**Table-top robot arm for small-parts assembly and machine tending**

**Who needs it and why**
- Plants that run small-parts cells and repair their own machines. Their fitters have hand tools and no robot specialist.
- They want a six-axis collaborative arm with a wrist camera, force sensor and two-finger gripper, on a slotted table head. The control box and legs are separate.

**Performance**
- Reach 900 mm; payload 4 kg, including sensor and gripper.
- Travel: J1 and J6 ±270°; J2, J4 and J5 ±180°; J3 ±155°.
- Speed: J1 to J3 180°/s; J4 to J6 225°/s.
- Repeatability ±0.1 mm.
- 48 V supply, 220 W in typical work.
- Arm sealed to IP54.

**Size and mass**
- Arm alone at most 25 kg; everything together at most 45 kg.
- Table head within 800 × 550 mm, with 400 mm of free depth behind it.

**Safety and repair**
- The arm holds its pose when power fails.
- Without power, a fitter can free any joint by hand and leave the arm assembled.
- One fitter swaps a failed joint at the table in an hour. Joint electronics can be reached with the arm in place.
- Any exposed cable survives a 50 N snag.

**Must fit**
- Tool face to ISO 9409-1-50-4-M6.
- The buyers' standard sensor and gripper: 75 mm across, 1.2 kg together, each with a 4.5 mm cable to the control box.
- Fixtures for 8 mm T-slots at 30 mm pitch.

**Volume, cost and maker**
- 1,000 a year.
- Works cost at most €9,000, without sensor and gripper.
- The maker is a light-metal and plastics works with board assembly. It cuts no gears and cannot heat-treat aluminium.

**Design reasoning**

**1. The shoulder sets the size of everything**

J2 has the worst load, with the arm stretched level. A 2.8 kg part in the fingers, with 1.2 kg of sensor and gripper, puts the payload's centre about 155 mm beyond the tool face. The wrist can lay that point √(106² + 268²) = 288 mm beyond J4.

- Payload: 4 kg × 9.81 × (0.429 + 0.4115 + 0.288) m = 44 Nm.
- Arm beyond J2, estimated: 13.5 kg × 9.81 × 0.62 m = 82 Nm.
- Outside hose: about 5 Nm.

J2 therefore holds about 131 Nm, J3 about 59 Nm and the wrist joints at most about 14 Nm. J1 only accelerates.

**2. Two joint sizes, three of each**

Six tailored joints would need six sets of tools and spares. One large size throughout adds about 2.2 kg at each wrist joint: 6.6 kg × 9.81 × 0.85 m = 55 Nm, which takes J2 to 186 Nm. So J1 to J3 share a module rated at 140 Nm (200 peak), and J4 to J6 share one rated at 39 Nm (54 peak). Fitters stock two spares.

**3. An elbow that folds past the upper arm**

With both links in one plane, the forearm would strike the upper arm long before 155°. J3's housing and the elbow bend set their axes 129.7 mm apart. At their widest, 114 and 86 mm, 29.7 mm stays free between them.

**4. Strain wave gears round a hollow shaft**

Over 946 mm, ±0.1 mm is about 0.36 arc minutes. A planetary gear with 3 arc minutes of play would lose 0.8 mm. A 100:1 strain wave gear avoids this play and leaves its middle open for wires. Its rigid ring drives the output, so the ratio is 101.

- Large: 1.75 Nm × 101 × 0.8 = 141 Nm.
- Small: 0.55 Nm × 101 × 0.8 = 44 Nm; the gear limits it to 39.
- At full speed the windings return 43 and 44 V, below the 48 V supply.

A crossed roller bearing carries each output. Encoders read both motor shaft and output.

**5. A brake that needs little force to release**

A spring-applied friction brake of this torque and radius would need a magnet that pulls off 120 N. Here four light springs lift two pins into a four-toothed ratchet, and a small solenoid presses them down. It meets 0.7 to 1.4 N at its plunger and gives 1.5 to 3 N. Held, six solenoids take 7 W of the 220 W; at pull-in power they would take 54 W.

The disc that guides the pins' plate has a lining on each face and slips between two steel rings, so a hard catch spares the gear: 2 × 0.35 × 120 N × 31.5 mm = 2.6 Nm. J2's load is 131/101 = 1.3 Nm there. The small joints use 40 N and slip at 0.9 Nm.

Under J2's full load, friction at pins and guides raises the push on the plunger by about (68 + 72) × 0.15 / 1.405 = 15 N. The motor must therefore take the load before the solenoid releases; without power, and with the cap off, a finger can do it. Ratchet pitch is the price: a quarter motor turn is 0.9° at the joint, up to 18 mm at the payload from J2 alone and 33 mm with J3 and J4. Such a drop can crush a hand under the gripper, so a friction brake that grips the shaft at any angle must replace the ratchet; the power, length, mass and hand release that its stronger magnet costs have to be worked out. The model below still has the ratchet and lacks the other changes asked for further on; it can't be released without them.

**6. Joints part at a seam**

Screws reached from inside would mean opening the gear. Instead, eight hexagon screws lie in a gap at each output: M5 on a 96 mm circle, or M4 on 70 mm. An open spanner reaches them once the rubber band and slit support ring are off.

At 5 kN each and friction 0.15, the M5 screws hold 8 × 5,000 × 0.15 × 0.048 = 288 Nm against 200. The pattern leaves gaps in line with the barrel's axis, where threads would break into the housing's bores.

**7. Cast housings and waisted links**

At 3,000 housings of each size a year, milling from solid turns most of the metal into chips. Permanent moulds pay, so housings, base, elbow, links and end module are A356 gravity castings.

The upper arm is a 4 mm tube with a 90 mm waist. Its weakest section is the 3 mm wall at the end screws; with the countersinks taken off at full width, 200 Nm gives about 11 MPa. Turned 6061 rings join links to ports.

**8. Arm wires inside, tool cables outside**

Power, bus and camera wires run through a 14 mm bore in each joint. J6 twists them by 270° over 127 mm, or 2,130° per metre, so its data pairs are fine and unjacketed.

The two jacketed tool cables would not bear that. They run outside in a hose and can be changed without opening a joint. Free loops cover the joints: 1,650 mm for J1 and J2, 685 mm for J3, and 620 mm of bare cable for the wrist. A strap on the gripper takes their pull.

**9. Boards under the cap, seals round the moving parts**

Each joint's drive board sits at the end away from the gear, under a moulded PC-ABS cap. The cap's edge is high over the side port, which needs the height, and low behind, where it bares the board. A soft band seals it. O-rings, sealed bearings and seam bands close the gaps round the joint's moving parts. The base cover and the bare metal faces at ports and link ends have no seal in the model yet; gaskets or sealant must be added there before the IP54 test.

**10. Camera beside the tool**

The lens axis stands 75 mm from J6, clear of the 75 mm tool. The camera sits on posts from the cast end module, so its plastic covers carry none of its position.

**11. A solid plate in a slotted table**

The base's bolts are 104.7 mm apart, which no 30 mm slot pitch matches. The robot therefore stands on its own 20 mm plate, and extruded panels fill the rest. Six M6 screws hold the plate to its frame: 200 Nm × 0.115 / (4 × 0.115²) = 435 N on the end ones when the arm tilts along the table.

**Making**
- Castings: T6 treatment is bought in before machining, because the threads need it. Bearing and stator seats are bored in one holding.
- Rings, flanges, adapter plates, tubes and shafts: turned. Output flanges are 7075, shafts C45.
- Caps, camera covers and cable racks: moulded, with draft.
- Brake plates: stamped steel. Pins: headed, and case-hardened where they work.
- Table: sawn 6063 profiles and a milled 6061 plate.
- Bought: gears, bearings, motors, solenoids, encoder rings, camera, sensor and gripper.

**Assembly and service**
1. Build each joint on the bench from its output bearing: gear, flange with captive screws, adapter plate, motor, housing, brake, boards. Run it in and calibrate.
2. Build the table. Pin and bolt on the base, with its cable already in.
3. Join J1 and J2 to the base, J3 to the elbow, and J6, J5 and J4 to the end module. Thread the harness at each seam.
4. Join the three groups with the two links. Fit the camera and the tool flange, plug the wires and close the caps.
5. Fit sensor, gripper and hose; calibrate the arm.

To swap a joint, prop the arm beyond it so that the loose part can't tip, open the joint's cap, unplug it, take the plug housings off the wires in its centre tube, and part it at its seam and port. A drive board comes out under the cap. The encoder board lies below a ring bonded to the centre tube, so it is changed with the whole joint.

**Check against the brief**
- Reach: met, 946 mm from J2's axis to J6's.
- Payload: holding takes about 131 of 140 Nm by estimated masses, to be checked again with the friction brakes' mass. Little is left, so the controller lowers acceleration at full stretch.
- Travel: missed for J2 on this table. The joint itself turns ±180°, but the arm meets the table first. On a taller foot the elbow bend, which reaches across J1's axis, would strike the foot instead, so the buyer must say whether the joint's own ±180° will do. The other axes have their travel only in clear poses: with J5 near ±180°, turning J6 brings the camera against J4's housing. The controller must keep out of both. There are no hard stops, only monitored limits. With the power off these can't keep a freed joint from overtwisting its wires, and the encoders of J1 and J6 can't tell positions a full turn apart; stops that allow the whole travel must be added, and at J1 and J6 also a sensor that tells the turns apart after a power cut.
- Speed: windings suit it; to be tested under load.
- Repeatability, 220 W: to be tested.
- IP54: missed until the seals named under 9 are added, then to be tested.
- 48 V: met.
- Mass: by estimate 22.6 kg for the arm and 38.8 kg in all, to be checked again with the friction brakes and the prop.
- Table: met, 693 × 460 mm. With the arm in front, the hose hangs about 305 mm behind it; over J1's whole travel this is to be tested.
- Holding without power: missed. From rest the arm holds only after a drop of up to 33 mm and, under J2's full load, about 18 mm more as the disc slips: the 2.6 − 1.3 = 1.3 Nm left to stop J2 only equals the load that sped it up. From full speed the brake slips first; to be tested.
- Freeing by hand: to be tested under J2's full load. The cap must come off first, and the arm must be held. At the elbow that takes 131 / 0.429 = 305 N, too much for one hand, so a prop that can be raised and lowered must come with the arm and bear it, here and while a joint is swapped.
- One-hour swap: to be tested. Access to electronics: met for the drive boards, missed for the encoder boards. The ring above them must be clamped to the centre tube and the bearing behind it slid on, neither bonded, so that both come off once the plug housings are off the tube's wires; room for the clamp has to be found between the boards.
- Work beside people: not shown. Contact forces and pinch points, such as the 29.7 mm gap at the elbow, have to be worked out and measured to ISO/TS 15066.
- 50 N snag: to be tested. Hose and cables also bend and twist hard near the ends of J3 and the wrist; both have to be calculated against their makers' limits, and loops or holders changed where they exceed them.
- Tool face, sensor and gripper, T-slots: met, with four M6 threads on a 50 mm circle and a 63 mm pilot, units 75 mm across on 4.5 mm cables, and 8 mm slots at 30 mm pitch.
- Cost: not costed; bought parts and the works' own hours must be priced against the €9,000 before release. Two joint sizes, permanent moulds and one brake design serve it.

design.py (build123d, millimetres) builds the pieces and their assembly, and ends with product, the parts list, where each made piece names the folder of its shop programs. Its other words: bodies: what moves as one, the first standing still; joins: how the copies of a body hold; joints: a tree, each at 0 in the pose drawn; stops: copies that meet at the end of a range; loops: pins that close a linkage; couples: gears, screws, belts and cables; followers: pushed along until they touch; springs: their two ends; order: each copy with the way it comes from, and how far; show: about six seconds of the product at work; stands: false if it is held, hung or bolted down; mounted: what a wall, door or bench holds; yearly: how many are made in a year; spec: the ratings, loads, sizes and flows of such a product; drives: what moves each axis; tools: tool points with their payload; unit: two parts of one bought reducer or screw; harnesses: wires and cables with their ends, holds and runs, cut to length. Part 1 of 4:

FILE: design.py
"""Six-axis collaborative arm, 900 mm reach, with wrist camera, force sensor, two-finger gripper and conduit, on its slotted table."""
from functools import cache
from math import atan2, cos, degrees, hypot, radians, sin, sqrt, tan
from types import SimpleNamespace

from build123d import *


YAW, SHOULDER, ELBOW, WRIST_1, WRIST_2, WRIST_3 = 20, -2.8, 102.3, -35, -80, -8

# Axes
SHOULDER_HEIGHT, UPPER_ARM, FOREARM, FOREARM_STEP, TOOL_REACH = 145.2, 429, 411.5, 129.7, 113.2
GEAR_RATIO = 100

# Joint modules: z runs from the output face to the cap, x toward the side port.
LARGE = SimpleNamespace(
    name="Large", neck_d=114, belly_d=120.8, length=159, port_z=85, port_x=61, flange_t=8, band_w=9.5,
    rim=(86, 118, 144), cap_rim=(103, 128, 147),  # heights behind, at the side and over the port
    cap_edge=9, panel_d=88, cap_pcd=103, cap_angles=(45, 135, 225, 315), link_collar=6,
    pilot_d=54, port_pcd=96, port_screw=(5, 16), dowel=(4, 10),
    link_ring_screw=(5, 14), link_seat=6, link_screw=(4, 12), spigot_d=105, link_bore=82,
    gear_d=108, race_d=88, ring_d=85, ring_h=10, ring_spigot=70, cup_d=64, gear_top=43.5, brim_t=3, adapter_t=4,  # size 25 gear
    ring_pcd=77, ring_screw=(4, 25), ring_screws=12, case_pcd=100, case_screw=(4, 55), case_screws=10,
    bearing=(35, 47, 7), stator_d=88, rotor_d=54, sleeve_d=38, stack=20, winding=6,
    floor_z=88, chamber_d=111, window_w=16, flange_seal=66, adapter_seal=88)
SMALL = SimpleNamespace(
    name="Small", neck_d=86, belly_d=90.8, length=115, port_z=60, port_x=46, flange_t=4.5, band_w=7.5,
    rim=(60, 85, 104), cap_rim=(73, 92, 106.5),
    cap_edge=6, panel_d=66, cap_pcd=73, cap_angles=(60, 180, 300), link_collar=4.5,
    pilot_d=42, port_pcd=70, port_screw=(4, 12), dowel=(3, 8),
    link_ring_screw=(4, 10), link_seat=3, link_screw=(3, 10), spigot_d=78, link_bore=58,
    gear_d=80, race_d=64, ring_d=60, ring_h=6.5, ring_spigot=49, cup_d=43.6, gear_top=33, brim_t=2.5, adapter_t=3,  # size 17 gear
    ring_pcd=54, ring_screw=(3, 16), ring_screws=8, case_pcd=74, case_screw=(3, 40), case_screws=12,
    bearing=(25, 37, 7), stator_d=65, rotor_d=38.5, sleeve_d=28, stack=12, winding=4,
    floor_z=62, chamber_d=82, window_w=14, flange_seal=45, adapter_seal=64)
for size in (LARGE, SMALL):
    size.seat_z = size.flange_t + 2  # the floor of the rigid ring's recess
    size.mouth_z = size.flange_t + size.band_w
    size.shoulder_z = size.gear_top + size.adapter_t
    size.stack_z = size.shoulder_z + size.winding + 0.5
    size.stack_top = size.stack_z + size.stack
    size.front_bearing_z = size.seat_z - size.bearing[2] + 0.5
    size.rear_bearing_z = size.gear_top - size.bearing[2] + 1
    size.ring_screw_z = size.ring_screw[0] + 0.5  # their heads lie sunk in the output face
    size.link_screw_z = size.link_collar + size.band_w / 2
    size.spigot_h = size.link_collar + 2 * size.band_w
PORT_ANGLES, DOWEL_ANGLE = (45, 75, 105, 135, 225, 255, 285, 315), 90
PILOT_H, PILOT_DEPTH, LINK_SCREWS, LINK_PILOT_H = 4.5, 5, 12, 3
PLAY, BOND_GAP, GEAR_PLAY, SHAFT_GRIP, LEAD_IN = 0.08, 0.06, 0.024, 0.015, 0.5  # on the diameter of pilots, bonded seats, the gear's H6/h6 seats and m5 shafts
DRIVE_KEY, KEY_SEAT_DEPTH, KEY_PLAY, STUB_H = (3, 8), 1.8, 0.02, 8  # DIN 6885 A, between wave generator and motor shaft
RING_SPIGOT_H = 1.5  # the rigid ring's two spigots centre it in the output bearing, and the output flange on it
BAND_T, CAP_WALL, CAP_TOP, PANEL_DEPTH, NOTCH_W, NOTCH_DEPTH = 1.5, 3, 2.5, 0.8, 7, 8.5
BAND_SQUEEZE, BAND_STRETCH, SUPPORT_T, TAPE_T, TAPE_GAP = 0.7, 0.01, 1.6, 1.5, 1  # soft bands, their support rings, and foam tapes
LIP_INSET, CAP_LIP, LIP_GAP = BAND_T - 0.2, 1.5, 0.6  # the lips of cap and housing, behind the pale band
DRAFT, CORE_DRAFT, CAST_STOCK = 1, 1.5, 1.2
TUBE_D, TUBE_BORE, TUBE_HEAD_D, TUBE_HEAD_T = 18, 14, 28, 1.5
GROMMET, GROMMET_WALL, GROMMET_DEPTH, GROMMET_OVER = (40, 24, 2.3), 1.8, 7, 3  # its pocket in the port ends that far over the pilot bore
WAVE_GAP, WAVE_W, WAVE_PRESS = 1, 3, 0.3  # wave washer behind the front bearing
LARGE.washer, SMALL.washer = (0.5, 200), (0.35, 120)  # strip and force, above the wave generator's thrust of 160 and 65 N at peak torque
SEAL_CORD, SEAL_GROOVE_W, SEAL_GROOVE_DEPTH = 1.5, 2, 1.2
PITCH = {2: 0.4, 3: 0.5, 4: 0.7, 5: 0.8, 6: 1, 10: 1.5}
CAP_HEADS = {2: (3.8, 1.5), 3: (5.5, 2.5), 4: (7, 3), 5: (8.5, 4), 6: (10, 5), 10: (16, 8)}  # head and key, ISO 4762
HEX_HEADS = {4: (7, 2.8), 5: (8, 3.5)}  # across flats and height, ISO 4017
COUNTERSINK = 2.24  # in thread diameters, ISO 10642

# Brake, the same in all joints but for its wave spring; heights from the housing's floor, drawn released
SHAFT_D, SHAFT_BORE, SHAFT_FLATS, CIRCLIP_GROOVE, CIRCLIP_T, ENCODER_SEAT = 24, 19, 22, 22.9, 1.2, 21.5
THROAT_D, DISC_D, DISC_HUB_D, DISC_BORE, DISC_T, SPOKE_W = 61, 66, 44, 25.5, 1.2, 5
LINING_BORE, LINING_T, PRESSURE_T, CLUTCH_GAP, CLUTCH_PLAY = 60, 0.5, 0.8, 1.7, 0.4
KEY_D, KEY_PCD, KEY_ANGLES = 6, 68, (30, 150, 270)
# Strip and force of the wave spring, which is pressed by 2 mm. With two linings at friction 0.35 the disc slips at 2.6 Nm (large) and 0.9 Nm (small);
# holding the rated torque takes 1.4 and 0.4 Nm, and a stop stays under the gears' momentary limits of 369 and 110 Nm.
LARGE.clutch, SMALL.clutch = (0.6, 120), (0.4, 40)
PRELOAD_D, PRELOAD_BORE, SHEET_T, BEND_R = 67, 45, 1, 1
SLIDER_D, SLIDER_T, SLIDER_HOLE_D, BRAKE_LIFT = 53, 1.2, 9, 2.5
GUIDE_PCD, GUIDE_D, GUIDE_FOOT, GUIDE_HEAD, GUIDE_ANGLES = 36, 4.5, 3.5, (6, 0.8), (0, 90, 180, 270)
BUSH_D, BUSH_NECK, BUSH_H, BUSH_HEAD, BUSH_PLAY = 6.4, 5.7, 3.8, 0.3, 0.1
CATCH_PCD, CATCH_D, CATCH_SHANK, CATCH_GAP, CATCH_ANGLES, RIVET_SPREAD, RIVET_HEAD = 38, 6, 4.5, 0.6, (45, 225), 1.4, 0.6
# Each spring has 0.1 N/mm. The four together lift with 1 N when caught and 2 N when released: through the lever, 0.7 and 1.4 N at the plunger.
SPRING_D, SPRING_WIRE, SPRING_COILS, SPRING_FREE = 7.3, 0.35, 4.5, 9
RATCHET_Z, RATCHET_T, RATCHET_ROOT_D, RATCHET_TIP_D, RATCHET_TEETH = 6.2, 1.9, 30.4, 40.6, 4
LEVER_TURN, LEVER_T, LEVER_HALF, LEVER_TOP, PIVOT_X, PIVOT_Z, PIVOT_D = 13, 1.5, 25.5, 10.5, -17.5, 5.7, 2
LEVER_D, LEVER_GAP_D, LEVER_WEB_END, LEVER_TAB_W, LEVER_TAB_END = 63, 46, -12, 9, 34
EAR_Y, EAR_W, TOE_R = LEVER_HALF + 0.3, 6, 2.5
SOLENOID_R, SOLENOID, SOLENOID_Z, SOLENOID_SCREW_Z, SOLENOID_TAB = 31.5, (10, 11, 20), 17, (22, 32), (9, 36)
PLUNGER_STROKE, LEAD_ANGLE, LEAD_R, LEAD_SLOT_W = 3.5, 240, 36.5, 8
DISC_TOP = -CLUTCH_GAP - PRESSURE_T - LINING_T
DISC_Z = DISC_TOP - DISC_T
LEDGE_Z = DISC_Z - LINING_T - PRESSURE_T
SLIDER_TOP = SHEET_T + SLIDER_T

# Board stack; heights from the housing's floor
POST_PCD, POST_ANGLES, LOWER_POST, MIDDLE_POST, FLOOR_THREAD = 73, (60, 180, 300), 14, 6, 8.5
ENCODER_BOARD_D, ENCODER_BOARD_T, BOARD_T, BOARD_BORE = 50, 1.2, 1.6, 24
ENCODER_RING_D, ENCODER_RING_T, ENCODER_GAP, ENCODER_TRACK_R = 44.5, 2, 1.5, 18.5
ENCODER_BOARD_Z = SHEET_T + LOWER_POST
MOTOR_RING_Z = ENCODER_BOARD_Z - ENCODER_GAP - ENCODER_RING_T
OUTPUT_RING_Z = ENCODER_BOARD_Z + ENCODER_BOARD_T + ENCODER_GAP
DRIVE_BOARD_Z = ENCODER_BOARD_Z + ENCODER_BOARD_T + MIDDLE_POST
RACK_Z, RACK_H, RACK_WALL, RACK_LIP, RACK_TAB_T, RACK_TAB_H, RACK_REACH = DRIVE_BOARD_Z + BOARD_T, 5.2, 1.5, 1.2, 2, 10, 30
RACK_RIB, RACK_SLIT, RACK_HUB_D, RACK_GRIP, ENCODER_PLUG_ANGLE, ENCODER_SOCKET_R = 2.8, 2.6, 27, 0.1, 30, 27
TUBE_BEARING, PLUG_TAB_X, PLUG_TAB_H = (17, 23, 4), 17.5, 18
TUBE_END_D, TUBE_TOP = TUBE_BEARING[0], RACK_Z + RACK_H - 0.3
LARGE.bus_sockets, SMALL.bus_sockets = {"IN": (34, -31), "OUT": (37, 149)}, {"IN": (26, -35), "OUT": (30, 138)}  # radius and angle
DATA_SOCKET = (30, 164)  # the small board's outgoing pairs have a socket of their own, whose contacts take fine wires
LARGE.motor_socket, SMALL.motor_socket, BRAKE_SOCKET = (25.7, 263.6), (27.5, LEAD_ANGLE), (33, 112)
LARGE.bus_amps, SMALL.bus_amps, MOTOR_PEGS = 14, 7, (3, 16.04, 2.3)  # Mega-Fit header: the pegs' holes, their span and their offset from its middle
BRIDGE, BRIDGE_Y, BRIDGE_H, PHASE_PITCH, GAP_PAD_T = (25, 10), -40, DRIVE_BOARD_Z - 1.6, 9.5, 2  # heat bridge under the large board's transistors

# Table: its head, with x measured from J1. The posts go on down as legs, which are left out with the control box between them
TABLE_H, TABLE_DEPTH, TOP_T, TOP_GAP, EDGE_BREAK = 100, 300, 20, 1, 0.5
PLATE_ENDS, PLATE_R, PANELS, PANEL_SLOTS, SLOT_PITCH = (-212, 96), 2, 3, 3, 30
SLOT_MOUTH, SLOT_W, PANEL_SLOT_DEPTH, SIDE_SLOT_DEPTH, PROFILE_WALL, PROFILE_R = 8, 14, 14, 9, 3, 0.8
SIDE_RAIL, BEAM_WALL, EDGE_STRIP, STRIP_SCREW_X = 30, 4, (25, 2), (-160, 40)
FRAME_SCREW_X = (-195, -80, 35)
CORNER, CORNER_R, CORNER_WALL, CORNER_GROOVE, CORNER_CAP_T, CORNER_SCREW_SPAN = 80, 30, 8, (22, 4), 3, 48
CAP_PLUG, CAP_GRIP, CAP_SETBACK = 10, 0.02, 0.2  # caps cover the sawn ends of the profiles
HANDLE_D, HANDLE_WALL, HANDLE_PLAY, HANDLE_FLANGE = 30, 1.5, 0.2, (72, 44, 3)
TABLE_COVER, TABLE_COVER_AT, TABLE_HOLE_D = (85, 2), (-155, 0), 60
PANEL_W, BEAM_H, CORNER_H = PANEL_SLOTS * SLOT_PITCH, TABLE_H - TOP_T - SIDE_RAIL, TABLE_H - CORNER_CAP_T
TOP_ENDS, FRAME_Y = (PLATE_ENDS[0] - TOP_GAP - PANELS * PANEL_W, PLATE_ENDS[1] + TOP_GAP + SLOT_PITCH), (TABLE_DEPTH - SIDE_RAIL) / 2
PANEL_X, END_PANEL_X = [TOP_ENDS[0] + (k + 0.5) * PANEL_W for k in range(PANELS)], TOP_ENDS[1] - SLOT_PITCH / 2
CORNER_X = (TOP_ENDS[0] - CORNER / 2, TOP_ENDS[1] + PROFILE_WALL - CORNER / 2)

# Base
BASE_H = SHOULDER_HEIGHT - LARGE.port_z
BASE_D, BASE_SKIRT, BASE_WALL, BASE_TOP_T = 180, 6, 5, 14
BOLT_PCD, BOLT_SEAT, BOLT_PAD_D, SCALLOP_D, BASE_PIN_R = 148, 12, 26, 46, 85
GLAND_Y, GLAND_Z, GLAND_PAD_W, EARTH_SCREW = 87, 19, 32, (47, 165)
BASE_COVER_D, BASE_COVER_T, BASE_COVER_PCD, BASE_RECESS = 159, 1.5, 114, 4

# Links
UPPER_WAIST_D, FOREARM_WAIST_D, LINK_WALL, GATE_FLAT = 90, 68, 4, 0.2
ELBOW_PORT_X, ELBOW_H, ELBOW_DOME_Z, ELBOW_WALL, ELBOW_PAD = 60, 92, 16, 4, 14
ELBOW_PORT_Z, ELBOW_FLARE = FOREARM_STEP - LARGE.port_z, 9
UPPER_SPAN, FOREARM_SPAN = UPPER_ARM - 2 * LARGE.port_x, FOREARM - ELBOW_PORT_X - SMALL.port_x

# End module: z runs from the J6 flange to the tool, x toward the camera.
END_H, END_BORE, END_FLOOR, LIGHT_H, LIGHT_WALL = 38, 64, 6, 5, 2
TOOL_Z = TOOL_REACH - SMALL.port_z
TOOL_PILOT_D, TOOL_PILOT_H, TOOL_RECESS_D, TOOL_PCD, TOOL_PIN_D = 63, 5.5, 31.5, 50, 6  # ISO 9409-1-50-4-M6
TOOL_SCREW_PCD, TOOL_SCREWS = 75, 8
TOOL_SPIGOT_D, TOOL_SPIGOT_H, LIGHT_SLOT_W, LIGHT_NOTCH_PCD = 68, 1.5, 12, 67
NECK_W, NECK_Z, NECK_X, NECK_BLEND, SHELF, SHELF_HOLE_D, NECK_HOLE = 36, 10, 55, 2.5, (40, 54, 5), 18, (10, 22)
FREE_BUTTON, SOCKET_ANGLES, SOCKET_Z = (-58, 19), (90, 139), 15.5  # the sockets' threads pass clear of the port screws' holes
TOOL_BOARD_D, TOOL_BOARD_BORE, TOOL_POST, TOOL_POST_PCD, TOOL_POST_ANGLES = 62, 24, 27, 48, (45, 180, 255)
ANCHOR_W, ANCHOR_TURN, ANCHOR_R, ANCHOR_H = 7, 135, 2.5, 25  # the tab that the wires from J6 are tied to

# Camera pod
LENS_X, POD_X, POD_TOP, POD_SEAM, POD_END, POD_WALL = 75, 76, -3, 50, 112, 2.4
POD_HALF_DEPTH, POD_HALF_W, POD_DOME_H, POD_SHOULDER_R = 30, 38.5, 28, 22
POD_END_HALF_DEPTH, POD_END_HALF_W, STRIP_W, STRIP_END, STRIP_DEPTH = 27.5, 35, 24, 36, 0.4
POD_BUTTON_TILTS, BUTTON_PANEL = (0, 44, 84), 3.5
POD_POSTS, POD_BOSSES, CAMERA_POST, CAMERA_SPACER = (30, 42), (26, 24), 50, 18  # grids in x and y
WINDOW_D, WINDOW_T, APERTURE_D, HOOD_RIM = 36, 1, 17, POD_SEAM - TAPE_GAP
POD_FACE, POD_RIM_W, BEZEL_H, BEZEL_STEP = POD_END - 2, 1.8, 6, 0.3

# Force sensor and gripper; the fingers' pins as (y, z) from the gripper's mounting face
TOOL_D, SENSOR_H, COUPLING_H, SENSOR_LEAD_Z, LEAD_SLEEVE = 75, 36, 13, 9, (7, 46)
GRIPPER_PCD, GRIPPER_ANGLES, SENSOR_LAMP_D, GRIPPER_LAMP_D, LEAD_BOSS_D = 62, (30, 150, 210, 330), 14, 5, 12
# The cable loop reaches over the wrist's whole range, and a strap round the gripper takes its pull off the two leads
STRAP_Z, STRAP_W, STRAP_T, STRAP_GRIP, STRAP_EYE, STRAP_EYE_ANGLES, STRAP_EYE_SWIVELS = 34, 8, 1.2, 0.1, (9, 6), (0, 210), (0, 35)
PALM_HALF, PALM_COVER_T, PALM_BLEND, PALM_SCREWS, LINK_HOLES = 12.5, 2, 8, ((31, 55), (21, 90)), (0.3, 0.45)
KNUCKLE_PIN, LINK_PIN, FINGER_LINK, FINGER_LEAN = (30.6, 68), (13, 74), 57.4, 4
FINGER_SHUT, FINGER_OPEN = -4.5, 43  # 0 and 85 between the pads
TIP_PIN = (LINK_PIN[0] + FINGER_LINK * sin(radians(FINGER_LEAN)), LINK_PIN[1] + FINGER_LINK * cos(radians(FINGER_LEAN)))
HEEL_PIN = (TIP_PIN[0] + KNUCKLE_PIN[0] - LINK_PIN[0], TIP_PIN[1] + KNUCKLE_PIN[1] - LINK_PIN[1])
BAR_PINS, FINGER_PIN_D, PAD_GAP, FINGERTIP_Z, FINGERTIP_END = ((47.5, 81.5), (57.5, 83)), 5, 9, 137, 174

# Conduit holders
CLAMP_Z, CLAMP_W, CLAMP_T, SADDLE_W, CLAMP_RISE, UPPER_CLAMP_TURN, FOREARM_CLAMP_TURN = 153, 22, 0.8, 27, 19, 52, -84
RAIL, HOLDER_SPAN, HOLDER, CONDUIT_D, HOLDER_SCREW_SPAN, RAIL_SCREW_SPAN = (176, 48, 4), 150, (13, 48, 40), 34, 40, 38
FOOT_HOLDER_AT, FOOT_HOLDER_TILT = (22, 27), 25  # a fifth holder anchors the conduit's foot on the table's rear post
ELBOW_HOLDER_R = 62  # a sixth, on a bracket behind the upper arm, lets it hang in a loop under the elbow
BRACKET_W, BRACKET_T, BRACKET_R, BRACKET_X = 20, 4, 34, 60
HOLDER_SWIVEL = 20  # the forearm's first holder is turned toward that loop
HOLDER_COUNTERBORE, HOLDER_SEAM, HOLDER_POCKET = 4, 0.6, (8, 11, 1.5)
CLAMP_LAP, SPOT_WELD_D, SPOT_WELD_SPAN = 30, 4, 10  # the band's ends are folded back to that far round from the saddle's middle


# ---------------------------------------------------------------- shared features
ON_Z = (Align.CENTER, Align.CENTER, Align.MIN)
UNDER_Z = (Align.CENTER, Align.CENTER, Align.MAX)
FLIP = Rot(180, 0, 0)


def polar(r, angle, z=0):
    return r * cos(radians(angle)), r * sin(radians(angle)), z


def spaced(count, start=0.5):
    """Evenly spaced angles; the first lies at that part of a step."""
    return [360 * (k + start) / count for k in range(count)]


def circle_of(pcd, angles, z=0):
    return [Rot(0, 0, angle) * Pos(pcd / 2, 0, z) for angle in angles]


def grid_of(x, spans, z):
    return [Pos(x + a * spans[0] / 2, b * spans[1] / 2, z) for a in (-1, 1) for b in (-1, 1)]


def radial(r, angle, z):
    """A place on a round wall, its z pointing outward and its x along the wall's axis."""
    return Location(Plane(polar(r, angle, z), (0, 0, 1), polar(1, angle)))


def port(j):
    return radial(j.port_x, 0, j.port_z)


def chamfered(profile):
    """The corners (r, z) of a closed half section, in which (r, z, c) has a chamfer c."""
    corners = []
    for k, (r, z, *cut) in enumerate(profile):
        for near in (profile[k - 1], profile[(k + 1) % len(profile)]) if cut else ():
            share = cut[0] / hypot(near[0] - r, near[1] - z)
            corners.append((r + (near[0] - r) * share, z + (near[1] - z) * share))
        corners += [] if cut else [(r, z)]
    return corners


def half_section(profile, rounds=()):
    """A sketch to revolve about z; rounds gives (corner's number, radius)."""
    with BuildSketch(Plane.XZ) as section:
        with BuildLine():
            Polyline(chamfered(profile), close=True)
        make_face()
        for corner, radius in rounds:
            fillet(section.vertices().sort_by_distance(profile[corner][:2])[0], radius)
    return section.sketch


def ring(bore, d, height, z=0):
    with BuildPart() as part:
        with BuildSketch(Plane.XY.offset(z)):
            Circle(d / 2)
            Circle(bore / 2, mode=Mode.SUBTRACT)
        extrude(amount=height)
    return part.part


def sink(d, depth, lead_in=0):
    """A hole into the face at each current location."""
    Cylinder(d / 2, depth, align=UNDER_Z, mode=Mode.SUBTRACT)
    if lead_in:
        with Locations((0, 0, 0.1)):
            Cone(d / 2 - 0.1, d / 2 + lead_in + 0.1, lead_in + 0.2, align=UNDER_Z, mode=Mode.SUBTRACT)


def countersunk_hole(m, depth, run_out=0):
    with Locations((0, 0, run_out)):
        sink(clearance(m), depth + run_out, (COUNTERSINK * m - clearance(m)) / 2 + run_out)


def tap_drill_depth(m, depth):
    return depth + 2 * PITCH[m]


def blind_thread(m, depth):
    sink(m, depth)
    sink(m - PITCH[m], tap_drill_depth(m, depth))


def port_thread_depth(j):
    return j.port_screw[1] - j.flange_t + 1.5


def joint_face(place, j):
    """The face that takes an output flange or a link ring: pilot bore, eight threads and a dowel hole"""
    with Locations(place):
        sink(j.pilot_d, PILOT_DEPTH, LEAD_IN)
        with Locations(circle_of(j.port_pcd, PORT_ANGLES)):
            blind_thread(j.port_screw[0], port_thread_depth(j))
        with Locations(polar(j.port_pcd / 2, DOWEL_ANGLE)):
            sink(j.dowel[0], j.dowel[1] / 2 + 0.5)
            sink(j.dowel[0] - 0.2, j.dowel[1] / 2 + 1.5)


def barrel_section(radius, heights):
    with BuildSketch(Plane.XZ) as section:
        with BuildLine():
            side = Spline([(radius(z), z) for z in heights])
            Polyline(side @ 1, (0, heights[-1]), (0, heights[0]), side @ 0)
        make_face()
    return section.sketch


def branch(radius, centre, face, r, reach, flare=0):
    """A neck of radius r along x, at the height centre, that flows from its end face into the barrel radius(z)."""
    def rib(angle):
        c, s, _ = polar(1, angle)
        wall = lambda out: sqrt(max((radius(centre + out * s) - 0.3) ** 2 - (out * c) ** 2, 0))
        knee = r + (face - wall(r)) * tan(radians(CORE_DRAFT + flare * c * c * (1 - s) ** 2))
        run, low, high = min(reach, 1.2 * (face - wall(r)), 0.8 * wall(knee)), knee, knee + reach
        for _ in range(30):  # the foot lies on the barrel, one run beyond the knee
            foot = (low + high) / 2
            low, high = (foot, high) if hypot(foot - knee, wall(foot) - wall(knee)) < run else (low, foot)
        return [Vector(x, out * c, centre + out * s) for x, out in ((face, r), (wall(knee), knee), (wall(foot), foot))]

    ribs = [rib(angle) for angle in spaced(48, 12)]
    hoop = lambda points: Wire(Edge.make_spline(points, periodic=True, parameters=list(range(len(points) + 1))))
    hoops = [hoop([a * (1 - t) ** 2 + b * 2 * t * (1 - t) + c * t * t for a, b, c in ribs]) for t in (0, 0.25, 0.5, 0.75, 1)]
    root = hoop([Vector(0, a.Y / 2, (a.Z + centre) / 2) for a, _, _ in ribs])
    skin = [*Shell.make_loft(hoops).faces(), *Shell.make_loft([hoops[-1], root], ruled=True).faces()]
    return Solid(Shell([Face(hoops[0]), *skin, Face(root)])).fix()


# ---------------------------------------------------------------- joint housings and covers
def barrel_radius(j, z):
    """The barrel swells from its neck to the foot of the rim, and leans in by the cap's draft from there."""
    lean, rise = tan(radians(DRAFT)), j.rim[0] - j.mouth_z
    swell = (j.belly_d - j.neck_d) / 2 + lean * rise
    return j.belly_d / 2 + lean * (j.rim[0] - z) - swell * (max(j.rim[0] - z, 0) / rise) ** 2


def above(j, rim, lift=0):
    """All that lies above a slanted rim."""
    r, reach = j.belly_d / 2, j.belly_d / 2 + 30
    height = lambda x: lift + rim[1] + (rim[2] - rim[0]) / 2 * x / r + ((rim[0] + rim[2]) / 2 - rim[1]) * (x / r) ** 2
    with BuildPart() as room:
        with BuildSketch(Plane.XZ):
            with BuildLine():
                slant = ThreePointArc([(x, height(x)) for x in (-reach, 0, reach)])
                Polyline(slant @ 1, (reach, j.length + 40), (-reach, j.length + 40), slant @ 0)
            make_face()
        extrude(amount=reach, both=True)
    return room.part


def housing_blank(j):
    """The outside of the casting, with stock on mouth and port."""
    radius = lambda z: barrel_radius(j, z)
    foot = j.mouth_z - CAST_STOCK
    with BuildPart() as blank:
        revolve(barrel_section(radius, [foot + (j.length - foot) * k / 10 for k in range(11)]).rotate(Axis.Z, 180), Axis.Z)
        add(branch(radius, j.port_z, j.port_x + CAST_STOCK, j.neck_d / 2 - 0.2, j.neck_d / 5))
        add(above(j, j.rim), mode=Mode.SUBTRACT)
        revolve(half_section(cap_cone(j, LIP_INSET, j.length)), Axis.Z)  # the pale band is stretched over this lip
        add(above(j, j.cap_rim, -CAP_LIP - LIP_GAP), mode=Mode.SUBTRACT)
    return blank.part


def housing_bore(j):
    """Seats of the output bearing, the stator and the brake disc, and the chamber for brake and boards"""
    gear, stator, coil, coil_top = j.gear_d / 2, j.stator_d / 2, j.stator_d / 2 - 2, j.stack_top + j.winding + 1
    web, clutch = [(coil, coil_top), (THROAT_D / 2, coil_top)] if coil > THROAT_D / 2 else [], (DISC_D + CLUTCH_PLAY) / 2
    return [(0, 0), (j.belly_d, 0), (j.belly_d, j.mouth_z), (gear, j.mouth_z, LEAD_IN), (gear, j.shoulder_z), (stator, j.shoulder_z, LEAD_IN),
            (stator, j.stack_top), (coil, j.stack_top), *web, (THROAT_D / 2, j.floor_z + LEDGE_Z), (clutch, j.floor_z + LEDGE_Z),
            (clutch, j.floor_z), (j.chamber_d / 2, j.floor_z), (j.chamber_d / 2, j.length), (0, j.length)]


def window_slot(j):
    """The cable way from the port into the chamber: middle above the port's axis, length and depth"""
    return (j.pilot_d - j.window_w) / 4, (j.pilot_d + j.window_w) / 2, j.port_x - j.stator_d / 2 - 2


def grommet_seat(j):
    """The floor of a pocket that takes away the thin wall between pilot bore and chamber"""
    return port(j) * Pos(j.pilot_d / 2 + GROMMET_OVER - GROMMET[0] / 2, 0, -GROMMET_DEPTH)


def make_window_grommet():
    """It lines the port's window, where the harness turns"""
    with BuildPart() as part:
        with BuildSketch():
            for less, mode in ((BOND_GAP, Mode.ADD), (2 * GROMMET_WALL, Mode.SUBTRACT)):
                SlotOverall(GROMMET[0] - less, GROMMET[1] - less, mode=mode)
        extrude(amount=GROMMET[2])
        fillet([edge for face in part.faces().filter_by(Axis.Z) for edge in face.inner_wires()[0].edges()], 1)
    return part.part


def housing(j):
    with BuildPart() as part:
        add(housing_blank(j))
        revolve(half_section(housing_bore(j)), Axis.Z, mode=Mode.SUBTRACT)
        split(bisect_by=Plane.YZ.offset(j.port_x), keep=Keep.BOTTOM)
        joint_face(port(j), j)
        middle, length, depth = window_slot(j)
        with BuildSketch(Plane(port(j) * Pos(middle, 0))):
            SlotOverall(length, j.window_w)
        extrude(amount=-depth, mode=Mode.SUBTRACT)
        with BuildSketch(Plane(grommet_seat(j))):
            SlotOverall(*GROMMET[:2])
        extrude(amount=GROMMET_DEPTH, mode=Mode.SUBTRACT)
        with Locations(circle_of(j.case_pcd, spaced(j.case_screws), j.floor_z)):
            sink(clearance(j.case_screw[0]), j.floor_z - j.shoulder_z)
        with Locations(floor_threads(j)):
            blind_thread(3, FLOOR_THREAD)
        with Locations(circle_of(KEY_PCD, KEY_ANGLES, j.floor_z)):  # notches for the pressure rings' ears
            sink(KEY_D, -LEDGE_Z)
        with Locations(lead_ways(j)):
            sink(LEAD_SLOT_W, j.floor_z - j.stack_top + 1)
    return part.part


def clearance(m):
    return {2: 2.4, 3: 3.4, 4: 4.5, 5: 5.5, 6: 6.6, 10: 11}[m]


def lead_ways(j):
    """The motor's leads come up through the floor here"""
    return [Pos(polar(r, LEAD_ANGLE, j.floor_z)) for r in (LEAD_R, LEAD_R - 5)]


def bridge_screws(z):
    return [Pos(side * PHASE_PITCH / 2, BRIDGE_Y, z) for side in (-1, 1)]


def floor_threads(j):
    return circle_of(POST_PCD, POST_ANGLES, j.floor_z) + (circle_of(j.cap_pcd, j.cap_angles, j.floor_z) + bridge_screws(j.floor_z) if j is LARGE else [])


def make_large_housing():
    return housing(LARGE)


def make_small_housing():
    return housing(SMALL)


def cap_cone(j, inset, top):
    foot = j.rim[0] - 3
    lean = lambda z: j.belly_d / 2 - inset - (z - j.rim[0]) * tan(radians(DRAFT))
    return [(0, foot), (lean(foot), foot), (lean(top), top), (0, top)]


def cap_notches(j, width, depth):
    with BuildPart() as notches:
        with BuildSketch(Plane.XY.offset(j.length - depth)):
            with Locations(circle_of(j.cap_pcd + 12, j.cap_angles)):
                SlotCenterToCenter(12, width)
        extrude(amount=depth + 1, taper=-2)
    return notches.part


def cap_outside(j):
    profile = cap_cone(j, 0, j.length)[:3] + [(j.panel_d / 2 + 2, j.length), (j.panel_d / 2, j.length - PANEL_DEPTH), (0, j.length - PANEL_DEPTH)]
    with BuildPart() as body:
        revolve(half_section(profile, [(2, j.cap_edge)]), Axis.Z)
        add(above(j, j.cap_rim), mode=Mode.INTERSECT)
        add(cap_notches(j, NOTCH_W, NOTCH_DEPTH), mode=Mode.SUBTRACT)
    return body.part


def cap_room(j):
    with BuildPart() as room:
        revolve(half_section(cap_cone(j, CAP_WALL, j.length - PANEL_DEPTH - CAP_TOP), [(2, j.cap_edge - CAP_WALL)]), Axis.Z)
        add(cap_notches(j, NOTCH_W + 4, NOTCH_DEPTH + CAP_TOP), mode=Mode.SUBTRACT)
    return room.part


def cap(j):
    with BuildPart() as part:
        revolve(half_section(cap_cone(j, BAND_T, j.length)), Axis.Z)  # this lip slips into the stretched band, which centres the cap
        add(above(j, j.cap_rim, -CAP_LIP), mode=Mode.INTERSECT)
        add(above(j, j.cap_rim, 0.5), mode=Mode.SUBTRACT)
        add(cap_outside(j))
        add(cap_room(j), mode=Mode.SUBTRACT)
        with Locations(circle_of(j.cap_pcd, j.cap_angles, j.length - NOTCH_DEPTH)):
            sink(clearance(3), CAP_TOP)
    return part.part


def make_large_cap():
    return cap(LARGE)


def make_small_cap():
    return cap(SMALL)


def cap_band(j):
    """The soft, pale gasket between housing and cap, drawn higher than it sits by more than the cast rim strays."""
    with BuildPart() as part:
        revolve(half_section(cap_cone(j, 0, j.length)[1:3] + cap_cone(j, BAND_T, j.length)[2:0:-1]), Axis.Z)
        add(above(j, j.rim, -BAND_SQUEEZE), mode=Mode.INTERSECT)
        add(above(j, j.cap_rim), mode=Mode.SUBTRACT)
    return part.part


def make_large_cap_band():
    return cap_band(LARGE)


def make_small_cap_band():
    return cap_band(SMALL)


def seam_band(j):
    """Its bore is 1% under its seat's, so that it grips; the shoulders on both sides keep it from sliding."""
    return ring((j.neck_d - 2 * BAND_T) * (1 - BAND_STRETCH), j.neck_d - 0.4, j.band_w - 0.2, 0.1)


def make_large_seam_band():
    return seam_band(LARGE)


def make_small_seam_band():
    return seam_band(SMALL)


def support_ring(j):
    """It lies round the port screws' heads and carries the seam band. Being thin and slit, it is sprung on once they are tight"""
    out, lip, foot, top = j.neck_d / 2 - BAND_T, j.port_pcd / 2 + 2.2, j.flange_t, j.mouth_z - 0.4
    with BuildPart() as part:
        revolve(half_section([(lip, foot), (out, foot), (out - 0.1, top, 0.3), (out - SUPPORT_T + 0.1, top), (out - SUPPORT_T, foot + SUPPORT_T),
                              (lip + 0.1, foot + SUPPORT_T)], [(4, SUPPORT_T / 2)]), Axis.Z)
        with Locations(circle_of(j.port_pcd, PORT_ANGLES, top)):
            sink(HEX_HEADS[j.port_screw[0]][0] / cos(radians(30)) + 0.1, top - foot)
        with BuildSketch(Plane.YZ):
            with Locations((0, foot)):
                Trapezoid(2, top - foot, 90 + DRAFT, align=(Align.CENTER, Align.MIN))
        extrude(amount=out + 1, mode=Mode.SUBTRACT)
    return part.part


def turned(profile):
    with BuildPart() as part:
        revolve(half_section(profile), Axis.Z)
    return part.part


def make_large_support_ring():
    return support_ring(LARGE)


def make_small_support_ring():
    return support_ring(SMALL)


# ---------------------------------------------------------------- drive train
def output_flange_profile(j):
    rim, pilot, seat = j.neck_d / 2, (j.pilot_d - PLAY) / 2, (j.bearing[1] + GEAR_PLAY) / 2  # the bearing slides in its seat
    boss, recess, top = j.ring_d / 2 - 0.3, (j.ring_spigot + GEAR_PLAY) / 2, j.seat_z + RING_SPIGOT_H
    relief, head = j.front_bearing_z - WAVE_GAP, TUBE_HEAD_T - PILOT_H
    return [(TUBE_HEAD_D / 2, -PILOT_H, 0.3), (pilot, -PILOT_H, LEAD_IN), (pilot, 0), (rim, 0, LEAD_IN), (rim, j.flange_t, 0.3),
            (boss, j.flange_t), (boss, top, 0.3), (recess, top, 0.3), (recess, j.seat_z), (seat, j.seat_z, LEAD_IN), (seat, relief),
            (TUBE_D / 2, relief), (TUBE_D / 2, head, LEAD_IN), (TUBE_HEAD_D / 2, head)]


def seal_groove(bore, z):
    return ring(bore + SEAL_CORD - SEAL_GROOVE_W, bore + SEAL_CORD + SEAL_GROOVE_W, SEAL_GROOVE_DEPTH, z)


def ring_angles(j):
    return spaced(j.ring_screws, 0 if j is LARGE else 0.5)


def ring_screw_seats(j, z):
    """The ring screws are driven from the output face."""
    return [spot * FLIP for spot in circle_of(j.ring_pcd, ring_angles(j), z)]


def ring_counterbore(j):
    return 1.5 * j.ring_screw[0] + 1.5


def output_flange(j):
    with BuildPart() as part:
        revolve(half_section(output_flange_profile(j)), Axis.Z)
        add(seal_groove(j.flange_seal, j.seat_z - SEAL_GROOVE_DEPTH), mode=Mode.SUBTRACT)
        with Locations(circle_of(j.port_pcd, PORT_ANGLES, j.flange_t)):
            sink(clearance(j.port_screw[0]), j.flange_t)
        with Locations(polar(j.port_pcd / 2, DOWEL_ANGLE, j.flange_t)):
            sink(j.dowel[0] + 0.1, j.flange_t)
        with Locations(ring_screw_seats(j, 0)):
            sink(clearance(j.ring_screw[0]), j.seat_z + RING_SPIGOT_H)
            sink(ring_counterbore(j), j.ring_screw_z)
    return part.part


def make_large_output_flange():
    return output_flange(LARGE)


def make_small_output_flange():
    return output_flange(SMALL)


def centre_tube_profile(j):
    bore, out, end, head = TUBE_BORE / 2, (TUBE_D - BOND_GAP) / 2, (TUBE_END_D - BOND_GAP) / 2, (TUBE_HEAD_D - BOND_GAP) / 2
    step, top = j.floor_z + OUTPUT_RING_Z, j.floor_z + TUBE_TOP
    return [(bore, -PILOT_H, 1), (head, -PILOT_H), (head, TUBE_HEAD_T - PILOT_H, LEAD_IN), (out, TUBE_HEAD_T - PILOT_H), (out, step),
            (end, step), (end, top, 0.3), (bore, top, LEAD_IN)]


def make_large_centre_tube():
    return turned(centre_tube_profile(LARGE))


def make_small_centre_tube():
    return turned(centre_tube_profile(SMALL))


def adapter_plate_profile(j):
    rim, seat, top = (j.gear_d - GEAR_PLAY) / 2, (j.bearing[1] + GEAR_PLAY) / 2, j.rear_bearing_z + j.bearing[2]
    return [(seat, j.rear_bearing_z, LEAD_IN), (seat + 2, j.rear_bearing_z, 0.3), (seat + 2, j.gear_top), (rim, j.gear_top, 0.3),
            (rim, j.shoulder_z, LEAD_IN), (seat - 2, j.shoulder_z, 0.3), (seat - 2, top), (seat, top)]


def adapter_plate(j):
    with BuildPart() as part:
        revolve(half_section(adapter_plate_profile(j)), Axis.Z)
        add(seal_groove(j.adapter_seal, j.gear_top), mode=Mode.SUBTRACT)
        with Locations(circle_of(j.case_pcd, spaced(j.case_screws), j.shoulder_z)):
            sink(clearance(j.case_screw[0]), j.adapter_t)
    return part.part


def make_large_adapter_plate():
    return adapter_plate(LARGE)


def make_small_adapter_plate():
    return adapter_plate(SMALL)


def motor_shaft_profile(j):
    socket, sleeve, collar, rear, seat = (j.bearing[0] - 1) / 2, (j.sleeve_d - BOND_GAP) / 2, j.sleeve_d / 2 + 1.5, SHAFT_D / 2, (ENCODER_SEAT - BOND_GAP) / 2
    foot, step = j.rear_bearing_z + j.bearing[2], j.floor_z + MOTOR_RING_Z
    return [(socket, foot, LEAD_IN), (sleeve, foot, LEAD_IN), (sleeve, j.stack_top), (collar, j.stack_top), (collar, j.stack_top + 2, 0.3),
            (rear, j.stack_top + 2), (rear, step, LEAD_IN), (seat, step), (seat, step + ENCODER_RING_T, 0.3),
            (SHAFT_BORE / 2, step + ENCODER_RING_T), (SHAFT_BORE / 2, j.stack_top - 1), (socket, j.stack_top - 1)]


def stub_radius(j):
    return (j.bearing[0] - 1 - BOND_GAP) / 2


def key_seat(j):
    """The floor of the key's pocket in the wave generator's stub. The rotor covers the key and keeps it in."""
    return radial(stub_radius(j) - KEY_SEAT_DEPTH, 0, j.stack_z + STUB_H - 2 - DRIVE_KEY[1] / 2)


def make_drive_key():
    with BuildPart() as part:
        with BuildSketch():
            SlotOverall(*DRIVE_KEY[::-1])
        extrude(amount=DRIVE_KEY[0])
    return part.part


def motor_shaft(j):
    with BuildPart() as part:
        revolve(half_section(motor_shaft_profile(j)), Axis.Z)
        add(ring(CIRCLIP_GROOVE, SHAFT_D + 1, CIRCLIP_T + 0.1, j.floor_z + RATCHET_Z + RATCHET_T), mode=Mode.SUBTRACT)  # DIN 471, 24 mm
        with Locations(circle_of(SHAFT_FLATS + 4, (90, 270), j.floor_z + RATCHET_Z)):  # two flats drive the ratchet
            Box(4, SHAFT_D, 10, align=ON_Z, mode=Mode.SUBTRACT)
        with BuildSketch(Plane(key_seat(j))):  # the keyway is open at the sleeve's foot
            with Locations((LEAD_IN - DRIVE_KEY[1], 0)):
                SlotOverall(3 * DRIVE_KEY[1], DRIVE_KEY[0] + KEY_PLAY)
        extrude(amount=2 * DRIVE_KEY[0], mode=Mode.SUBTRACT)
    return part.part


def make_large_motor_shaft():
    return motor_shaft(LARGE)


def make_small_motor_shaft():
    return motor_shaft(SMALL)


def make_rigid_ring(j):
    bore, spigot, rim = j.cup_d / 2 + 0.1, j.ring_spigot / 2, j.ring_d / 2
    tip, foot, top = j.seat_z + 0.05, j.seat_z + RING_SPIGOT_H, j.seat_z + j.ring_h
    with BuildPart() as part:
        revolve(half_section([(bore, tip), (spigot, tip, 0.3), (spigot, foot), (rim, foot), (rim, top), (spigot, top),
                              (spigot, top + RING_SPIGOT_H, 0.3), (bore, top + RING_SPIGOT_H)]), Axis.Z)
        with Locations(circle_of(j.ring_pcd, ring_angles(j), top)):
            sink(clearance(j.ring_screw[0]), j.ring_h)
    return part.part


def make_flexspline(j):
    cup, rim, brim, foot = j.cup_d / 2, (j.gear_d - GEAR_PLAY) / 2, j.race_d / 2 - 0.5, j.seat_z + 0.5
    with BuildPart() as part:
        revolve(half_section([(cup - 0.5, foot), (cup, foot), (cup, j.gear_top - 0.9), (brim, j.gear_top - 0.9), (brim, j.gear_top - j.brim_t),
                              (rim, j.gear_top - j.brim_t), (rim, j.gear_top, 0.3), (brim, j.gear_top), (brim - 0.4, j.gear_top - 0.4),
                              (cup - 0.5, j.gear_top - 0.4)]), Axis.Z)
        with Locations(circle_of(j.case_pcd, spaced(j.case_screws), j.gear_top)):
            sink(clearance(j.case_screw[0]), j.brim_t)
    return part.part


def make_wave_generator(j):
    """Hollow shaft with the oval cam and its thin bearing, drawn round"""
    seat, cam, stub = (j.bearing[0] + SHAFT_GRIP) / 2, j.cup_d / 2 - 0.55, stub_radius(j)
    front, rear, top = j.front_bearing_z + j.bearing[2], j.rear_bearing_z + j.bearing[2], j.stack_z + STUB_H
    with BuildPart() as part:
        revolve(half_section([(seat - 3, j.front_bearing_z), (seat, j.front_bearing_z, LEAD_IN), (seat, front), (seat + 1.3, front), (seat + 1.3, front + 1),
                              (cam, front + 1, LEAD_IN), (cam, front + j.ring_h), (seat + 1.3, front + j.ring_h), (seat + 1.3, j.rear_bearing_z),
                              (seat, j.rear_bearing_z), (seat, rear - 0.2), (stub, rear - 0.2), (stub, top, LEAD_IN), (seat - 3, top)]), Axis.Z)
        add(key_seat(j) * make_drive_key(), mode=Mode.SUBTRACT)
    return part.part


def make_output_inner_ring(j):
    """Its foot takes the rigid ring's spigot, and is relieved so that the port screws can rise clear of their threads."""
    foot, top, race = j.seat_z + j.ring_h, j.gear_top - j.brim_t - 0.5, j.race_d / 2
    bore, recess, roof, relief, middle = j.cup_d / 2 + 1, (j.ring_spigot + GEAR_PLAY) / 2, foot + RING_SPIGOT_H + 0.2, j.mouth_z + 3.5, top - 7
    with BuildPart() as part:
        revolve(half_section([(bore, roof), (recess, roof), (recess, foot, 0.3), (j.ring_d / 2, foot), (j.ring_d / 2, relief), (race, relief),
                              (race, middle - 2.5), (race + 2.5, middle), (race, middle + 2.5), (race, top), (bore, top)]), Axis.Z)
        with Locations(ring_screw_seats(j, foot)):
            sink(j.ring_screw[0], 3 * j.ring_screw[0])
    return part.part


def make_output_outer_ring(j):
    foot, top, race, rim = j.mouth_z + 3.5, j.gear_top - j.brim_t, j.race_d / 2 + 0.04, (j.gear_d - GEAR_PLAY) / 2
    middle = top - 7.5
    with BuildPart() as part:
        revolve(half_section([(race, foot), (rim, foot, 0.3), (rim, top, 0.3), (race, top), (race, middle + 2.5), (race + 2.5, middle),
                              (race, middle - 2.5)]), Axis.Z)
        with Locations(circle_of(j.case_pcd, spaced(j.case_screws), top)):
            sink(j.case_screw[0], top - foot)
    return part.part


def raceway(bore, d, width, play=0):
    """The balls are a ridge on the inner ring"""
    r, ridge = bore / 2 + 0.16 * (d - bore) + play, (d - bore) / 8
    return [(r, 0), (r, width / 2 - ridge), (r + ridge, width / 2), (r, width / 2 + ridge), (r, width)]


def make_bearing_inner_ring(bore, d, width):
    return turned([(bore / 2, 0, 0.3), *raceway(bore, d, width), (bore / 2, width, 0.3)])


def make_bearing_outer_ring(bore, d, width):
    return turned([(d / 2, 0, 0.3), (d / 2, width, 0.3), *raceway(bore, d, width, 0.03)[::-1]])


def wave_ring(rim, waves, strip, gap):
    """A wave spring for that gap, drawn a little higher than it sits."""
    rise, count = gap + WAVE_PRESS - strip, 12 * waves
    wave = lambda r: Edge.make_spline([Vector(polar(r, angle, rise * sin(radians(waves * angle / 2)) ** 2 - WAVE_PRESS / 2)) for angle in spaced(count, 0)],
                                      periodic=True, parameters=list(range(count + 1)))
    with BuildPart() as part:
        add(Solid.extrude(Face.make_surface_from_curves(wave(rim), wave(rim - WAVE_W)), (0, 0, strip)))
    return part.part


def make_wave_washer(j):
    """It preloads the motor shaft's two bearings; the rear one, bonded in the adapter plate, locates the shaft."""
    return wave_ring(j.bearing[1] / 2 - 0.3, 5, j.washer[0], WAVE_GAP)


def make_stator(j):
    bore, out, coil = j.rotor_d / 2 + 0.5, (j.stator_d - BOND_GAP) / 2, j.stator_d / 2 - 3
    low, high = j.stack_z - j.winding, j.stack_top + j.winding
    return turned([(bore, j.stack_z), (bore + 1, j.stack_z), (bore + 1, low, 1), (coil, low, 1), (coil, j.stack_z), (out, j.stack_z),
                   (out, j.stack_top, 0.3), (coil, j.stack_top), (coil, high, 1), (bore + 1, high, 1), (bore + 1, j.stack_top), (bore, j.stack_top)])


def make_rotor(j):
    return turned([(j.sleeve_d / 2, j.stack_z), (j.rotor_d / 2, j.stack_z), (j.rotor_d / 2, j.stack_top, 0.3), (j.sleeve_d / 2, j.stack_top, LEAD_IN)])

def make_encoder_ring(bore):
    return turned([(bore / 2, 0, 0.15), (ENCODER_RING_D / 2, 0), (ENCODER_RING_D / 2, ENCODER_RING_T), (bore / 2, ENCODER_RING_T)])


def make_o_ring(bore):
    with BuildPart() as part:
        Torus((bore + SEAL_CORD) / 2, SEAL_CORD / 2)
    return part.part


# ---------------------------------------------------------------- brake
def make_brake_disc():
    """Rim, spokes and hub of hard strip: it is light, as the ratchet jerks it up to speed."""
    with BuildSketch() as windows:
        Circle(LINING_BORE / 2 - 0.5)
        Circle(DISC_HUB_D / 2, mode=Mode.SUBTRACT)
        with Locations(circle_of(DISC_HUB_D, GUIDE_ANGLES)):
            Rectangle(DISC_HUB_D, SPOKE_W, mode=Mode.SUBTRACT)
        fillet(windows.vertices(), 3)
    with BuildPart() as part:
        add(ring(DISC_BORE, DISC_D, DISC_T))
        extrude(windows.sketch, DISC_T, dir=(0, 0, 1), mode=Mode.SUBTRACT)
        with Locations(circle_of(GUIDE_PCD, GUIDE_ANGLES, DISC_T)):
            sink(GUIDE_FOOT, DISC_T)
    return part.part


def make_friction_plate():
    return ring(LINING_BORE, DISC_D, LINING_T)


def make_pressure_ring():
    """The linings rub on two of these, whose ears lie in the housing's notches."""
    with BuildPart() as part:
        with BuildSketch() as outline:
            Circle(DISC_D / 2)
            with Locations(circle_of(KEY_PCD - 4, KEY_ANGLES)):
                SlotCenterToCenter(4, KEY_D - CLUTCH_PLAY)
            fillet(outline.vertices().filter_by(lambda v: abs(hypot(v.X, v.Y) - DISC_D / 2) < 0.01 and abs(v.Y) > 1), 0.5)
            Circle(LINING_BORE / 2, mode=Mode.SUBTRACT)
        extrude(amount=PRESSURE_T)
    return part.part


def make_wave_spring(j):
    return wave_ring(DISC_D / 2 - 0.1, 4, j.clutch[0], CLUTCH_GAP)


def tab_outline(top, width, holes):
    with BuildSketch() as outline:
        with Locations((0, SHEET_T + BEND_R)):
            Rectangle(width, top - SHEET_T - BEND_R, align=(Align.CENTER, Align.MIN))
        fillet(outline.vertices().group_by(Axis.Y)[-1], 2)
        for d, z in holes:
            with Locations((0, z)):
                Circle(d / 2, mode=Mode.SUBTRACT)
    return outline.sketch


def upstand(y, top, width, holes):
    """A tab of a plate, bent up so that its inner face stands at y."""
    with BuildPart() as tab:
        extrude(Plane.XZ.offset(-y) * tab_outline(top, width, holes), SHEET_T, dir=(0, 1, 0))
        with BuildSketch(Plane.XZ.offset(BEND_R - y)):
            Rectangle(width, SHEET_T, align=(Align.CENTER, Align.MIN))
        revolve(axis=Axis((0, y - BEND_R, SHEET_T + BEND_R), (1, 0, 0)), revolution_arc=90)
    return tab.part


def preload_tabs():
    """Place, distance, height, width and holes of the solenoid's tab and of the lever's two ears."""
    ear = (EAR_Y, PIVOT_Z + EAR_W / 2, EAR_W, [(PIVOT_D + 0.1, PIVOT_Z)])
    pivot = Rot(0, 0, LEVER_TURN) * Pos(PIVOT_X, 0)
    return [(Pos(), SOLENOID_R + SOLENOID[1] / 2, SOLENOID_TAB[1], SOLENOID_TAB[0], [(clearance(2), z) for z in SOLENOID_SCREW_Z]),
            (pivot, *ear), (pivot * Rot(0, 0, 180), *ear)]


def preload_outline():
    with BuildSketch() as outline:
        Circle(PRELOAD_D / 2)
        with Locations(circle_of(POST_PCD - 6, POST_ANGLES)):
            SlotCenterToCenter(6, 7.6)
        Rectangle(SOLENOID_TAB[0], SOLENOID_R + SOLENOID[1] / 2 - BEND_R, align=(Align.CENTER, Align.MIN))
        for place, y, _, width, _ in preload_tabs()[1:]:
            with Locations(place * Pos(0, y - BEND_R - 1)):  # bend relief
                Rectangle(width + 3, 12, align=(Align.CENTER, Align.MIN), mode=Mode.SUBTRACT)
                Rectangle(width, 1, align=(Align.CENTER, Align.MIN))
            with Locations(place * Pos(0, y - BEND_R - 1) * Rot(0, 0, LEVER_TURN - place.orientation.Z) * Pos(-width, 0) * Rot(0, 0, place.orientation.Z - LEVER_TURN)):
                Rectangle(width - 1, 12, align=(Align.CENTER, Align.MIN), mode=Mode.SUBTRACT)
        Circle(PRELOAD_BORE / 2, mode=Mode.SUBTRACT)
        with Locations(circle_of(POST_PCD, POST_ANGLES)):
            Circle(1.6, mode=Mode.SUBTRACT)
    return outline.sketch


def make_preload_plate():
    with BuildPart() as part:
        extrude(preload_outline(), SHEET_T)
        for place, *tab in preload_tabs():
            add(place * upstand(*tab))
    return part.part


def make_sliding_plate():
    with BuildPart() as part:
        add(ring(DISC_BORE, SLIDER_D, SLIDER_T))
        with Locations(circle_of(GUIDE_PCD, GUIDE_ANGLES, SLIDER_T)):
            sink(BUSH_NECK, SLIDER_T)
        with Locations(circle_of(CATCH_PCD, CATCH_ANGLES, SLIDER_T)):
            sink(CATCH_SHANK, SLIDER_T)
        with Locations(circle_of((DISC_BORE + SLIDER_D) / 2, [angle + 90 for angle in CATCH_ANGLES], SLIDER_T)):  # to lighten it
            sink(SLIDER_HOLE_D, SLIDER_T)
    return part.part


def rivet_end(d, riveted):
    """The end of a shank that passes a plate whose underside is at z = 0: its head, or the stub that this is spread from."""
    head, stub = RIVET_SPREAD * d / 2, RIVET_HEAD * RIVET_SPREAD ** 2
    return [(0, -RIVET_HEAD), (head, -RIVET_HEAD), (head, 0), (d / 2, 0)] if riveted else [(0, -stub), (d / 2, -stub, 0.2)]


def guide_pin_profile(riveted=True):
    """Its foot is riveted in the disc; its head stops the sliding plate."""
    shank, head, stop = GUIDE_D / 2, GUIDE_HEAD[0] / 2, SLIDER_TOP + BUSH_HEAD + BRAKE_LIFT - DISC_Z
    return [*rivet_end(GUIDE_FOOT, riveted), (GUIDE_FOOT / 2, DISC_T), (shank, DISC_T), (shank, stop), (head, stop),
            (head, stop + GUIDE_HEAD[1], 0.2), (0, stop + GUIDE_HEAD[1])]


def make_guide_pin():
    return turned(guide_pin_profile())


def guide_bush_profile(staked=True):
    """Its neck is staked in the sliding plate; the four keep the plate square, and the springs stand round them."""
    bore, neck, out = (GUIDE_D + BUSH_PLAY) / 2, BUSH_NECK / 2, BUSH_D / 2
    top = SLIDER_T + BUSH_HEAD * (1 if staked else (out ** 2 - bore ** 2) / (neck ** 2 - bore ** 2))
    end = [(neck, SLIDER_T), (out, SLIDER_T), (out, top)] if staked else [(neck, top)]
    return [(bore, -BUSH_H), (out, -BUSH_H, 0.2), (out, 0), (neck, 0), *end, (bore, top)]


def make_guide_bush():
    return turned(guide_bush_profile())


def catch_pin_profile(riveted=True, stock=0):
    """Two opposite pins share the torque. Their tops are ground to a square edge, so that a tooth can't cam them out; caught, they cover its whole thickness."""
    top = RATCHET_Z - CATCH_GAP - SHEET_T + stock
    return [*rivet_end(CATCH_SHANK, riveted), (CATCH_SHANK / 2, SLIDER_T), (CATCH_D / 2, SLIDER_T), (CATCH_D / 2, top), (0, top)]


def make_catch_pin():
    return turned(catch_pin_profile())


def make_brake_spring():
    return ring(SPRING_D - 2 * SPRING_WIRE, SPRING_D, SHEET_T - DISC_TOP)


def make_ratchet():
    with BuildPart() as part:
        with BuildSketch() as outline:
            Circle(RATCHET_ROOT_D / 2)
            with PolarLocations((RATCHET_TIP_D - 7) / 2, RATCHET_TEETH):
                Trapezoid(7, 7, 75, rotation=-90)
            fillet(outline.vertices(), 1)
        extrude(amount=RATCHET_T)
        with BuildSketch():
            Circle(SHAFT_D / 2 + 0.05)
            Rectangle(SHAFT_D + 1, SHAFT_FLATS + 0.1, mode=Mode.INTERSECT)
        extrude(amount=RATCHET_T, mode=Mode.SUBTRACT)
    return part.part


def make_circlip():
    with BuildPart() as part:
        with BuildSketch():
            with Locations((-0.6, 0)):
                Circle(14)
            with Locations((13, 2.8), (13, -2.8)):
                Circle(2.2)
                Circle(0.9, mode=Mode.SUBTRACT)
            Circle(CIRCLIP_GROOVE / 2, mode=Mode.SUBTRACT)
            with Locations((13, 0)):
                Rectangle(8, 1.4, mode=Mode.SUBTRACT)
        extrude(amount=CIRCLIP_T)
    return part.part


LEVER_WEB = LEVER_HALF - LEVER_T - BEND_R  # half the width between the bends
LEVER_HEEL, CHEEK_TOP = PIVOT_X - EAR_W / 2, LEVER_TOP - LEVER_T - BEND_R
LEVER_PIVOTS = [Pos(PIVOT_X, 0) * radial(LEVER_HALF, side, PIVOT_Z) for side in (90, 270)]


def lever_web():
    """The top of the U, an arc behind the pivot."""
    with BuildSketch() as web:
        Circle(LEVER_D / 2)
        Circle(LEVER_GAP_D / 2, mode=Mode.SUBTRACT)
        with Locations((LEVER_WEB_END, 0)):
            Rectangle(LEVER_D, 2 * LEVER_WEB, align=(Align.MAX, Align.CENTER), mode=Mode.INTERSECT)
    return web.sketch


def lever_cheek(end):
    """One side of the U, with the toe that bears on the sliding plate."""
    belly = SLIDER_TOP + TOE_R - 0.6
    with BuildSketch() as cheek:
        Polygon((end, belly), (end, CHEEK_TOP), (LEVER_HEEL, CHEEK_TOP), (LEVER_HEEL, PIVOT_Z - 3), (PIVOT_X + 3, PIVOT_Z - 3), (PIVOT_X + 5.5, belly), align=None)
        with Locations((0, SLIDER_TOP + TOE_R)):
            Circle(TOE_R)
    return cheek.sketch


def lever_tab():
    """Bent outward from the longer cheek; the solenoid, or a finger on its plunger, presses here."""
    with BuildSketch() as tab:
        with Locations((TOE_R, 0)):
            Rectangle(LEVER_TAB_W, LEVER_TAB_END - LEVER_HALF - BEND_R, align=Align.MIN)
        fillet(tab.vertices().group_by(Axis.Y)[-1], 2)
    return tab.sketch


def lever_bend(start, end, y, side):
    """The quarter round from the top's edge at y down to the cheek on that side of it."""
    with BuildPart() as bend:
        with BuildSketch(Plane.XZ.offset(-y)):
            with Locations((start, LEVER_TOP)):
                Rectangle(end - start, LEVER_T, align=(Align.MIN, Align.MAX))
        revolve(axis=Axis((0, y, CHEEK_TOP), (-side, 0, 0)), revolution_arc=90)
    return bend.part
